We build pick-and-place heads for a large appliance maker, who reopens our prices every year.
We need a small bellows vacuum suction cup for lifting light moulded plastic parts out of trays.

1. One cup lifts a 75 g part by a level face at a vacuum of -60 kPa. The holding force must be four times the part's weight.
2. The smooth flat spot on the part is only 10 mm across.
3. Parts vary in height by 2 mm and lie up to 8 degrees out of level, sometimes both at once. The cup must make up for this by itself and spring back when vented. No metal may touch the part, even with the cup fully pressed in.
4. It screws into our existing ports: M5 x 0.8, class 6H, 4 mm of full thread, with a flat seat 8 mm across. Vacuum comes through the port, and the joint must be airtight without sealant.
5. The ports stand 12 mm apart in rows. Neighbouring cups must not touch, at rest or pressed in.
6. The free cup reaches no more than 12 mm from the port's face.
7. Fitters can reach the cups only from the work side. They use the 1.5 mm hexagon key (ISO 2936) that serves the rest of the head.
8. Whatever wears must be changed by hand at the machine, without tools or glue, and without buying the rest again.
9. Parts arrive at 5 to 80 °C, clean and dry. They are not painted or printed afterwards.
10. Each cup weighs no more than 2.5 g, because the head moves fast.
11. We take 20,000 complete cups a year. The aim is 2.20 euros each, delivered assembled, with room for a reduction at the next yearly talks.

The designer's answer:

**How large the lip must be**

A 75 g part weighs 0.736 N, so four times that is 2.94 N. At 60 kPa this needs 2.94 / 0.06 = 49 mm², a circle of 7.9 mm. I take a sealing circle of 8 mm: 50.3 mm² × 0.06 = 3.0 N. A 7 mm circle gives only 2.3 N.

Outside the circle the lip has a flat land 0.5 mm wide, so it is 9 mm across. Between the 6.6 mm waist and the lip, the skirt slopes at 33 degrees. Laid flat it grows by at most 1.2 / cos 33° - 1.2 = 0.23 mm in radius. That makes 9.5 mm, still inside the 10 mm spot.

**How much it must give**

At 8 degrees, one side of the lip rises by 4.5 × sin 8° = 0.63 mm. With 2 mm of height error, that side must close by 2.63 mm, provided the far side stretches by its own 0.63 mm to reach the part. If it does not stretch, the head must go lower and the near side must close by 2 + 2 × 0.63 = 3.26 mm. The part can only push on the lip, so I cannot count on the far side's full stretch. I aim for 3.3 mm of stroke and 10 degrees of tilt.

**Choices that set the layout**

| Question | Chosen | Rejected, and why |
|---|---|---|
| Number of folds | One, with a skirt: 11.3 mm from port face to lip | Two: another such fold adds about 4.1 mm from waist to waist, making 15.4 mm against the 12 mm allowed |
| Holding the rubber | Snapped over a headed spigot | Bonded: each worn pad scraps the metal. Clamp ring: one more piece to buy and fit |
| Key socket | 4.6 mm deep, through head and neck | Within the 2 mm head only: 1.7 mm of engagement puts about 780 MPa on the flats |
| Port seal | Bought bonded gasket, captive on the stud | Sealant: ruled out by the brief |

This leaves three pieces: adapter, pad and gasket. The adapter outlives many pads, which serves both the price and hand replacement.

**One fold as guide, spring and ball joint**

The pad is 9.8 mm high. The upper 4 mm is a collar that stays on the adapter, and the lower 5.8 mm flexes. The fold is 9.6 mm across, between waists of 7.1 and 6.6 mm. Its flanks are about 0.5 mm thick, and the skirt thins to 0.44 mm at the sealing circle so that it settles on the part.

The stroke ends when the walls meet. The upper waist is 5.2 mm above the lip, and under it the skirt and the fold's two flanks stack up, each about 0.5 mm thick. That leaves 5.2 - 3 × 0.5 = 3.7 mm, which covers the 3.26 mm and leaves 0.4 mm for walls that do not fold quite flat. A fold 0.8 mm lower would give only 2.9 mm, enough only if the far side stretches. The adapter's head is level with the collar's foot, so even at 3.7 mm it stays 5.8 - 3.7 = 2.1 mm clear of the part.

The fold spreads as it closes. Its upper flank is the shorter one, 1.25 mm wide and 1.75 mm high, and so limits the spread. If that flank lay fully flat from the waist, the fold's radius would be 3.55 + √(1.25² + 1.75²) = 5.7 mm. That is 11.4 mm across, so cups 12 mm apart still clear each other by 0.6 mm.

There is no drive. The 3.0 N from the vacuum closes the fold, against an estimated 1 N or less from the rubber, still to be tested. The rubber opens it again when the line is vented.

**Getting the pad on, and keeping it there**

The spigot has a neck 4 mm across and 2 mm long, then a head 6 mm across and 2 mm long. The pad has a matching ledge and pocket:

- The ledge's bore is 3.9 mm, so it grips the neck by 0.1 mm. Passing the head stretches it by 6 / 3.9 - 1 = 54 per cent, while soft silicone breaks only at 300 per cent or more.
- The ledge is 2 mm thick at its root and thins toward its bore, with a 0.7 mm lead-in on top. It can therefore swing in behind the head and not roll under.
- The pocket is 5.7 mm across, 0.3 mm under the head. This is the air seal, and vacuum draws it tighter.
- The head's nose has a 1 mm radius to lead the ledge on. The spigot's other corners have 0.3 mm, so none can cut the rubber.

I estimate that the pad pulls off at about 11 N, against 3 N carried. This is still to be tested.

**Tightening through the mouth**

The key enters through the pad's 4.7 mm throat. It is at most 1.73 mm across corners, which leaves about 1.5 mm all round.

I set the tightening torque at 0.5 N m. With the usual factor of 0.2, the clamp force is 0.5 / (0.2 × 0.005) = 500 N. Whether that seats the gasket must be checked against its maker's figure.

The key's flats are the hard part. With 4.3 mm engaged below the chamfer, pressure at the edge is 500 / (6 × 4.3 × 0.433² / 3) = 310 MPa, where 0.433 mm is half the flat of a key with sharp corners. That is the yield of free-cutting brass, so 0.5 N m is a limit without reserve.

The stud itself is lightly loaded. Its weakest section lies between the 3.8 mm thread relief and the 1.9 mm chip groove: 500 N / 8.5 mm² = 59 MPa in tension, and the torque adds at most 50 MPa of shear. Together that is about 105 MPa, a third of the brass's yield.

**A thread that lets the gasket close**

The threading tool has to stop short of the flange. If the thread ended there without a relief, the port would jam on it before the gasket sealed. The relief is 3.8 mm across and 0.9 mm wide, and full thread starts 0.7 mm above the gasket. About three full turns remain. The stud stands 3.5 mm above the gasket, within the port's 4 mm of thread.

The gasket's bore is 4.2 mm. Its rubber edge springs over the thread once, and then it stays captive in the relief and does not drop off at the machine.

**Materials and processes at 20,000 a year**

| Piece | Material | Process | What the process asks |
|---|---|---|---|
| Adapter | Brass C360, nickel plated | Turned from bar in two set-ups, broached, drilled through, tumbled, plated | Thread relief; pilot and chip groove for the broach |
| Pad | Silicone, 40 Shore A, black | Pressed and cured in a hot four-part mould | No parting across the sealing face; a hollow that strips off its core |
| Gasket | Nitrile on stainless 304 | Bought, 7 x 4.2 x 0.5 mm | Nothing |

The price decides for brass. Cold-drawn stainless steel would give the socket some reserve, but it turns and broaches slowly. Aluminium would save about a gram that the mass limit does not ask for, and in the free-cutting grade 2011 its flats would be no stronger.

Silicone stays soft from 5 to 80 °C, while nitrile stiffens with long warm running. Silicone's known drawback, traces that spoil paint, does not matter here.

The socket is three times as long as it is wide. A 1.55 mm pilot, just over the 1.54 mm flats, leaves the broach only six corners to cut. It runs out into the groove, where the chips break off. The 1.5 mm vacuum bore is drilled through afterwards. Thread, gasket seat and pad seat are cut in one chucking, so they run true to each other.

In the pad's mould the core forms the hollow and the whole sealing face. Two slides form the outside, and a top plate forms the top face and the lead-in. The core is 8.5 mm across inside the fold and leaves through the 4.7 mm throat, a stretch of about 80 per cent.

**Assembly and service**

1. Work the gasket over the stud until it drops into the relief.
2. Wet the head with alcohol and push the pad on until its top lies against the flange all round.
3. Screw the cup into the port from below, to 0.5 N m at most.

A worn pad is pulled off by hand and a new one pushed on, with the adapter still in its port. There are no cables or hoses; air runs through throat, fold, socket and bore into the port.

**Check against the brief**

| Need | Verdict |
|---|---|
| 1. 75 g, factor four | Met by calculation: 3.0 N against 2.94 N, a thin margin; the pad's drawing must keep the sealing circle at 7.91 mm or more |
| 2. 10 mm spot | Met on level parts if the cup lands within 0.25 mm of the spot's middle: 9 mm free, at most 9.5 mm flattened; the buyer must say if the head places so well. Open at 8 degrees: the lip can swing up to 5.8 × sin 8° = 0.81 mm aside, so its land must be narrower and its landing on tilted parts tested |
| 3. 2 mm and 8 degrees, no metal contact | Met by calculation: 3.7 mm of stroke expected, against 3.26 mm needed even if the far side does not stretch, still to be tested; 2.1 mm of clearance when closed; spring-back also to be tested |
| 4. M5 port, airtight | Thread and seat fit; sealing to be tested |
| 5. 12 mm spacing | Met by calculation for level cups: at most 11.4 mm across, 0.6 mm clear; must be measured with neighbours pressed in and tilted toward each other |
| 6. 12 mm reach | Met: 11.3 mm |
| 7. 1.5 mm key from below | The key fits and reaches; the socket yields at 0.5 N m, so metal or torque must change, and its strength is then to be tested |
| 8. Change by hand | To be tested; the new pad must go on wet |
| 9. 5 to 80 °C | Met by the materials; the gasket sets the limit, near 100 °C |
| 10. 2.5 g | Met by estimate: 1.5 + 0.26 + 0.05 = 1.8 g |
| 11. 2.20 euros | Not costed; served by brass, the separate pad and the bought gasket. Quotes for pieces and assembly must show the price and the room for a reduction |

The main weak spot is the key socket. It has no reserve at 0.5 N m, and a key with rounded or worn corners will dent it a little. This stays open: before release, the adapter must change to cold-drawn stainless steel, or the torque must come down as far as the gasket allows. The 1 to 1.5 N m common for spanner-driven M5 fittings would ruin it, so the packing must state the limit of 0.5 N m. The cup is also meant for level faces: on an upright face I would use a factor of eight, which leaves 3.0 / 8 / 9.81 = 38 g.

design.py (build123d, millimetres) builds the pieces and their assembly, and ends with product, the parts list, where each made piece names the folder of its shop programs. Its other words: bodies: what moves as one, the first standing still; joins: how the copies of a body hold; joints: a tree, each at 0 in the pose drawn; holds_by: the pair that keeps a setting, or hand, or load; order: each copy with the way it comes from, and how far; show: about six seconds of the product at work; stands: false if it is held, hung or bolted down; mounted: what a wall, door or bench holds; flexes: a piece that bends as the hinge; part_of: the larger machine; carries: the load of its use; yearly: how many are made in a year; spec: the ratings, loads, sizes and flows of such a product; turn: leaves its place by turning; tools: tool points with their payload.

FILE: design.py
"""8 mm bellows vacuum cup: a silicone pad snapped on a brass M5 adapter, with a captive gasket."""

from math import asin, atan2, cos, degrees, dist, pi, radians, sin, tan

from build123d import *


# Adapter. Its origin is on the flange's underside, where the pad bears.
THREAD_D, THREAD_PITCH = 5, 0.8  # ISO 261 M5 x 0.8, class 6g, for the tool's M5 port
STUD_LENGTH = 3.5  # above the gasket
STUD_CHAMFER = 0.4
RELIEF_D = 3.8  # thread relief, under the 6g root; the gasket stays captive in it
# The threading tool stops a pitch short of the flange, and the thread must run out into the relief,
# or the port jams before the gasket seals. So the relief shows above the gasket
RELIEF_WIDTH, RELIEF_FLANK = 0.9, 0.3
FLANGE_D, FLANGE_THICK = 8, 1
BORE_D = 1.5
NECK_D, NECK_LENGTH = 4, 2
HEAD_D, HEAD_LENGTH = 6, 2
NOSE_R = 1  # leads the pad's ledge over the head
SPIGOT_R = 0.3  # no corner of the spigot can cut the rubber
KEY_AF, KEY_PLAY = 1.5, 0.04
# The stud takes 0.5 N m at most: that presses the gasket with about 500 N, and the key is proofed to 0.82 N m.
SOCKET_DEPTH = 4.6  # so long that the brass flats bear that torque
SOCKET_CHAMFER = 0.3  # leads broach and key in
PILOT_D = 1.55  # just over the flats, so the broach cuts only six corners
CHIP_GROOVE_D, CHIP_GROOVE_WIDTH = 1.9, 0.5  # the hexagon runs out into it, and its chips break off

# Gasket
GASKET_D, GASKET_THICK = 7, 0.5
GASKET_BORE = 4.2  # its rubber edge springs over the thread

# Pad, outside. Its origin is the middle of the lip's face. Slopes are from level.
PAD_HEIGHT = 9.8
COLLAR_D = FLANGE_D
COLLAR_LENGTH, COLLAR_R = 4, 0.5
FOLD_D, FOLD_R, FOLD_Z = 9.6, 0.7, 3.45
FOLD_SLOPE = 48  # on top of the fold
UNDER_SLOPE = 52  # under the fold
COLLAR_SLOPE = 45  # under the collar, outside and inside
WAIST_R = 0.3
SKIRT_SLOPE = 33
LIP_D, LIP_EDGE = 9, 0.2

# Pad, inside
SUCTION_D = 8  # the sealing circle
THROAT_D, THROAT_Z = 4.7, 1.05
WALL = 0.5  # of the fold's flanks
INNER_R = 0.3
# The ledge fills the neck at its root and keeps the collar against the flange. It thins toward its bore,
# so that it swings in behind the head and does not roll under.
LEDGE_TAPER = 0.5  # rise of its underside
LEDGE_LEAD_IN = 0.7  # chamfer that opens it over the head's nose
LEDGE_GRIP = 0.1  # its bore is moulded this much under the neck
POCKET_LENGTH = 1.8  # straight, then a cone under the head's nose
POCKET_GRIP = 0.3  # moulded this much under the head, where it seals; the vacuum draws it tighter

# Use
STROKE = 3.7  # until the fold's walls meet; the adapter is then still 2.1 clear of the work
TILT = 10  # each way
VACUUM_KPA = 60
HOLDING_N = round(VACUUM_KPA / 1000 * pi / 4 * SUCTION_D**2, 1)
PAYLOAD_KG = 0.075  # a quarter of the holding force

SOCKET_AF = KEY_AF + KEY_PLAY
SPIGOT_LENGTH = NECK_LENGTH + HEAD_LENGTH
RELIEF_TOP = FLANGE_THICK + RELIEF_WIDTH
STUD_TOP = FLANGE_THICK + GASKET_THICK + STUD_LENGTH
LEDGE_Z = PAD_HEIGHT - NECK_LENGTH
LEDGE_TIP_Z = LEDGE_Z + LEDGE_TAPER
BELLOWS_TOP = PAD_HEIGHT - COLLAR_LENGTH  # the pad flexes from here down
HEIGHT = PAD_HEIGHT + STUD_TOP


def meet(a, slope_a, b, slope_b):
    """Where the lines through the points a and b (radius, height) cross; a slope rises outward."""
    rise_a, rise_b = tan(radians(slope_a)), tan(radians(slope_b))
    r = (b[1] - a[1] + rise_a * a[0] - rise_b * b[0]) / (rise_a - rise_b)
    return r, a[1] + rise_a * (r - a[0])


def on_fold(slope, depth=0):
    """Where the flank of that slope leaves the fold's crest, so deep under the skin."""
    reach, side = FOLD_R - depth, 1 if slope < 0 else -1
    return FOLD_D / 2 - FOLD_R + reach * sin(radians(abs(slope))), FOLD_Z + side * reach * cos(radians(slope))


def slope_to_throat(point):
    """The slope of the cone that runs from that point into the throat's round."""
    centre = (THROAT_D / 2 + INNER_R, THROAT_Z)
    side = 1 if point[1] > THROAT_Z else -1
    return degrees(atan2(point[1] - centre[1], point[0] - centre[0]) - side * asin(INNER_R / dist(point, centre)))


def half_section(corners):
    """A half section to revolve about Z, from corners (radius, height) or (radius, height, fillet)."""
    with BuildSketch(Plane.XZ) as section:
        Polygon(*[corner[:2] for corner in corners], align=None)
        for r, z, radius in (corner for corner in corners if len(corner) == 3):
            fillet(section.vertices().sort_by_distance((r, z, 0))[0], radius)
    return section.sketch


def pad_outside():
    """Corners of the pad's skin, from the lip up."""
    lip, collar_foot = (LIP_D / 2, LIP_EDGE), (COLLAR_D / 2, BELLOWS_TOP)
    under, over = on_fold(UNDER_SLOPE), on_fold(-FOLD_SLOPE)
    return [
        (LIP_D / 2, 0),
        lip,
        (*meet(lip, -SKIRT_SLOPE, under, UNDER_SLOPE), WAIST_R),  # lower waist
        (*meet(under, UNDER_SLOPE, over, -FOLD_SLOPE), FOLD_R),  # crest
        (*meet(over, -FOLD_SLOPE, collar_foot, COLLAR_SLOPE), WAIST_R),  # upper waist
        (*collar_foot, COLLAR_R),
        (COLLAR_D / 2, PAD_HEIGHT),
    ]


def pad_inside():
    """Corners of the pad's hollow, from the sealing circle up. The skirt thins toward the lip."""
    seal = (SUCTION_D / 2, 0)
    under, over = on_fold(UNDER_SLOPE, WALL), on_fold(-FOLD_SLOPE, WALL)
    pocket, ledge = (HEAD_D - POCKET_GRIP) / 2, (NECK_D - LEDGE_GRIP) / 2
    pocket_foot = (pocket, LEDGE_Z - POCKET_LENGTH)
    return [
        seal,
        (*meet(seal, slope_to_throat(seal), under, slope_to_throat(under)), INNER_R),  # throat
        (*meet(under, slope_to_throat(under), over, -FOLD_SLOPE), INNER_R),  # inside the crest
        (*meet(over, -FOLD_SLOPE, pocket_foot, COLLAR_SLOPE), INNER_R),  # inside the upper waist
        (*pocket_foot, INNER_R),
        (pocket, LEDGE_Z, SPIGOT_R),
        (ledge, LEDGE_TIP_Z, SPIGOT_R),  # the ledge snaps behind the adapter's head
        (ledge, PAD_HEIGHT - LEDGE_LEAD_IN, INNER_R),
        (ledge + LEDGE_LEAD_IN, PAD_HEIGHT, INNER_R),
    ]


def make_pad():
    """Silicone of 40 Shore A, pigmented black, as moulded: collar, one fold and skirt."""
    section = half_section(pad_outside() + pad_inside()[::-1])
    with BuildPart() as pad:
        revolve(section, Axis.Z)
    return pad.part


def make_adapter():
    """Nickel-plated brass: head, neck, flange and stud, bored through for the vacuum."""
    section = half_section([
        (0, -SPIGOT_LENGTH),
        (HEAD_D / 2, -SPIGOT_LENGTH, NOSE_R),
        (HEAD_D / 2, -NECK_LENGTH, SPIGOT_R),
        (NECK_D / 2, -NECK_LENGTH, SPIGOT_R),
        (NECK_D / 2, 0, SPIGOT_R),
        (FLANGE_D / 2, 0),
        (FLANGE_D / 2, FLANGE_THICK),
        (RELIEF_D / 2, FLANGE_THICK),
        (RELIEF_D / 2, RELIEF_TOP),
        (THREAD_D / 2, RELIEF_TOP + RELIEF_FLANK),
        (THREAD_D / 2, STUD_TOP - STUD_CHAMFER),
        (THREAD_D / 2 - STUD_CHAMFER, STUD_TOP),
        (0, STUD_TOP),
    ])
    head_face = Plane.XY.offset(-SPIGOT_LENGTH)
    with BuildPart() as adapter:
        revolve(section, Axis.Z)
        # Vacuum bore
        Hole(BORE_D / 2)
        # The socket's pilot, countersunk at the head
        with Locations(head_face.reverse()):
            CounterSinkHole(PILOT_D / 2, PILOT_D / 2 + SOCKET_CHAMFER, SOCKET_DEPTH, counter_sink_angle=90)
        # Chip groove
        with BuildSketch(head_face.offset(SOCKET_DEPTH)):
            Circle(CHIP_GROOVE_D / 2)
        extrude(amount=CHIP_GROOVE_WIDTH, mode=Mode.SUBTRACT)
        # Key socket, reached through the cup's mouth
        with BuildSketch(head_face):
            RegularPolygon(SOCKET_AF / 2, 6, major_radius=False)
        extrude(amount=SOCKET_DEPTH, mode=Mode.SUBTRACT)
    return adapter.part


def make_gasket():
    """The standard M5 spare: nitrile rubber bonded over a stainless ring."""
    with BuildPart() as gasket:
        with BuildSketch():
            Circle(GASKET_D / 2)
            Circle(GASKET_BORE / 2, mode=Mode.SUBTRACT)
        extrude(amount=GASKET_THICK)
    return gasket.part


if __name__ == "__main__":
    assembly = Compound(children=[
        Location((0, 0, PAD_HEIGHT)) * make_adapter(),  # Adapter-1
        Location((0, 0, PAD_HEIGHT + FLANGE_THICK)) * make_gasket(),  # Gasket-1
        Location((0, 0, 0)) * make_pad(),  # Pad-1
    ])

product = {
    "name": "8 mm bellows vacuum cup with M5 adapter",
    "yearly": 20000,
    "part_of": "pick-and-place robot",
    "pieces": {
        "Adapter": {"folder": "adapter", "material": "brass C360", "finish": "#6a6a72 nickel",
                    "threads": [{"male": True, "d": THREAD_D, "pitch": THREAD_PITCH, "from": [0, 0, STUD_TOP], "to": [0, 0, RELIEF_TOP]}]},
        "Pad": {"folder": "pad", "material": "silicone", "finish": "black rubber"},
        "Gasket": {"bought": "M5 bonded gasket 7 x 4.2 x 0.5, nitrile on stainless 304", "material": "rubber NBR", "finish": "#6a6a72 rubber", "grams": 0.05},
    },
    "bodies": {"adapter": ["Adapter-1", "Gasket-1"], "cup": ["Pad-1"]},
    "joins": [["Pad-1", "Adapter-1", "snap"]],
    # The fold is guide, return spring and tilt joint. The work and the vacuum move it, so there are no drives.
    # It bends all along the fold, whose walls meet to end the stroke; the joint stands at the collar's foot
    "joints": [
        {"name": "bellows", "type": "turn-slide", "on": "adapter", "moves": "cup", "flexes": "Pad-1", "holds_by": "load",
         "at": [0, 0, BELLOWS_TOP], "axis": [0, 0, 1], "about": [0, 1, 0],
         "range": {"slide": [0, STROKE], "turn": [-TILT, TILT]}},
    ],
    # No cables, boards or sensors. The only supply is the robot's vacuum: air leaves by skirt, throat, fold, socket and bore.
    "tools": [{"on": "Pad-1", "at": [0, 0, 0], "payload_kg": PAYLOAD_KG}],
    "carries": [{"on": ["Pad-1"], "newtons": HOLDING_N}],
    "order": [
        {"put": ["Adapter-1"]},
        {"put": ["Gasket-1"], "from": [0, 0, 1], "travel": STUD_TOP},
        {"put": ["Pad-1"], "from": [0, 0, -1], "travel": SPIGOT_LENGTH + 1},  # over the head, wetted with alcohol
    ],
    "show": [
        # The lip lands on a sloping face, one way and the other
        {"move": {"bellows.slide": STROKE / 3, "bellows.turn": TILT}, "seconds": 1},
        {"move": {"bellows.turn": -TILT}, "seconds": 1.4},
        {"move": {"bellows.turn": 0}, "seconds": 0.7},
        # Vacuum closes the fold and holds the work up
        {"move": {"bellows.slide": STROKE}, "seconds": 0.8},
        {"move": {"bellows.slide": STROKE}, "seconds": 1.1},
        # The line is vented, and the rubber springs back
        {"move": {"bellows.slide": 0}, "seconds": 1},
    ],
    "stands": False,
    "mounted": ["Adapter-1"],  # screwed into the robot's port with a key through the cup's mouth
    "spec": {
        "size": [FOLD_D, FOLD_D, HEIGHT],
        "grams": 1.8,
        "mates": [["Adapter-1", "M5"]],
        "flows": [{"of": "air", "bar": -VACUUM_KPA / 100, "in": [0, 0, THROAT_Z / 2], "out": [0, 0, HEIGHT - STUD_CHAMFER], "bore": BORE_D}],
    },
}
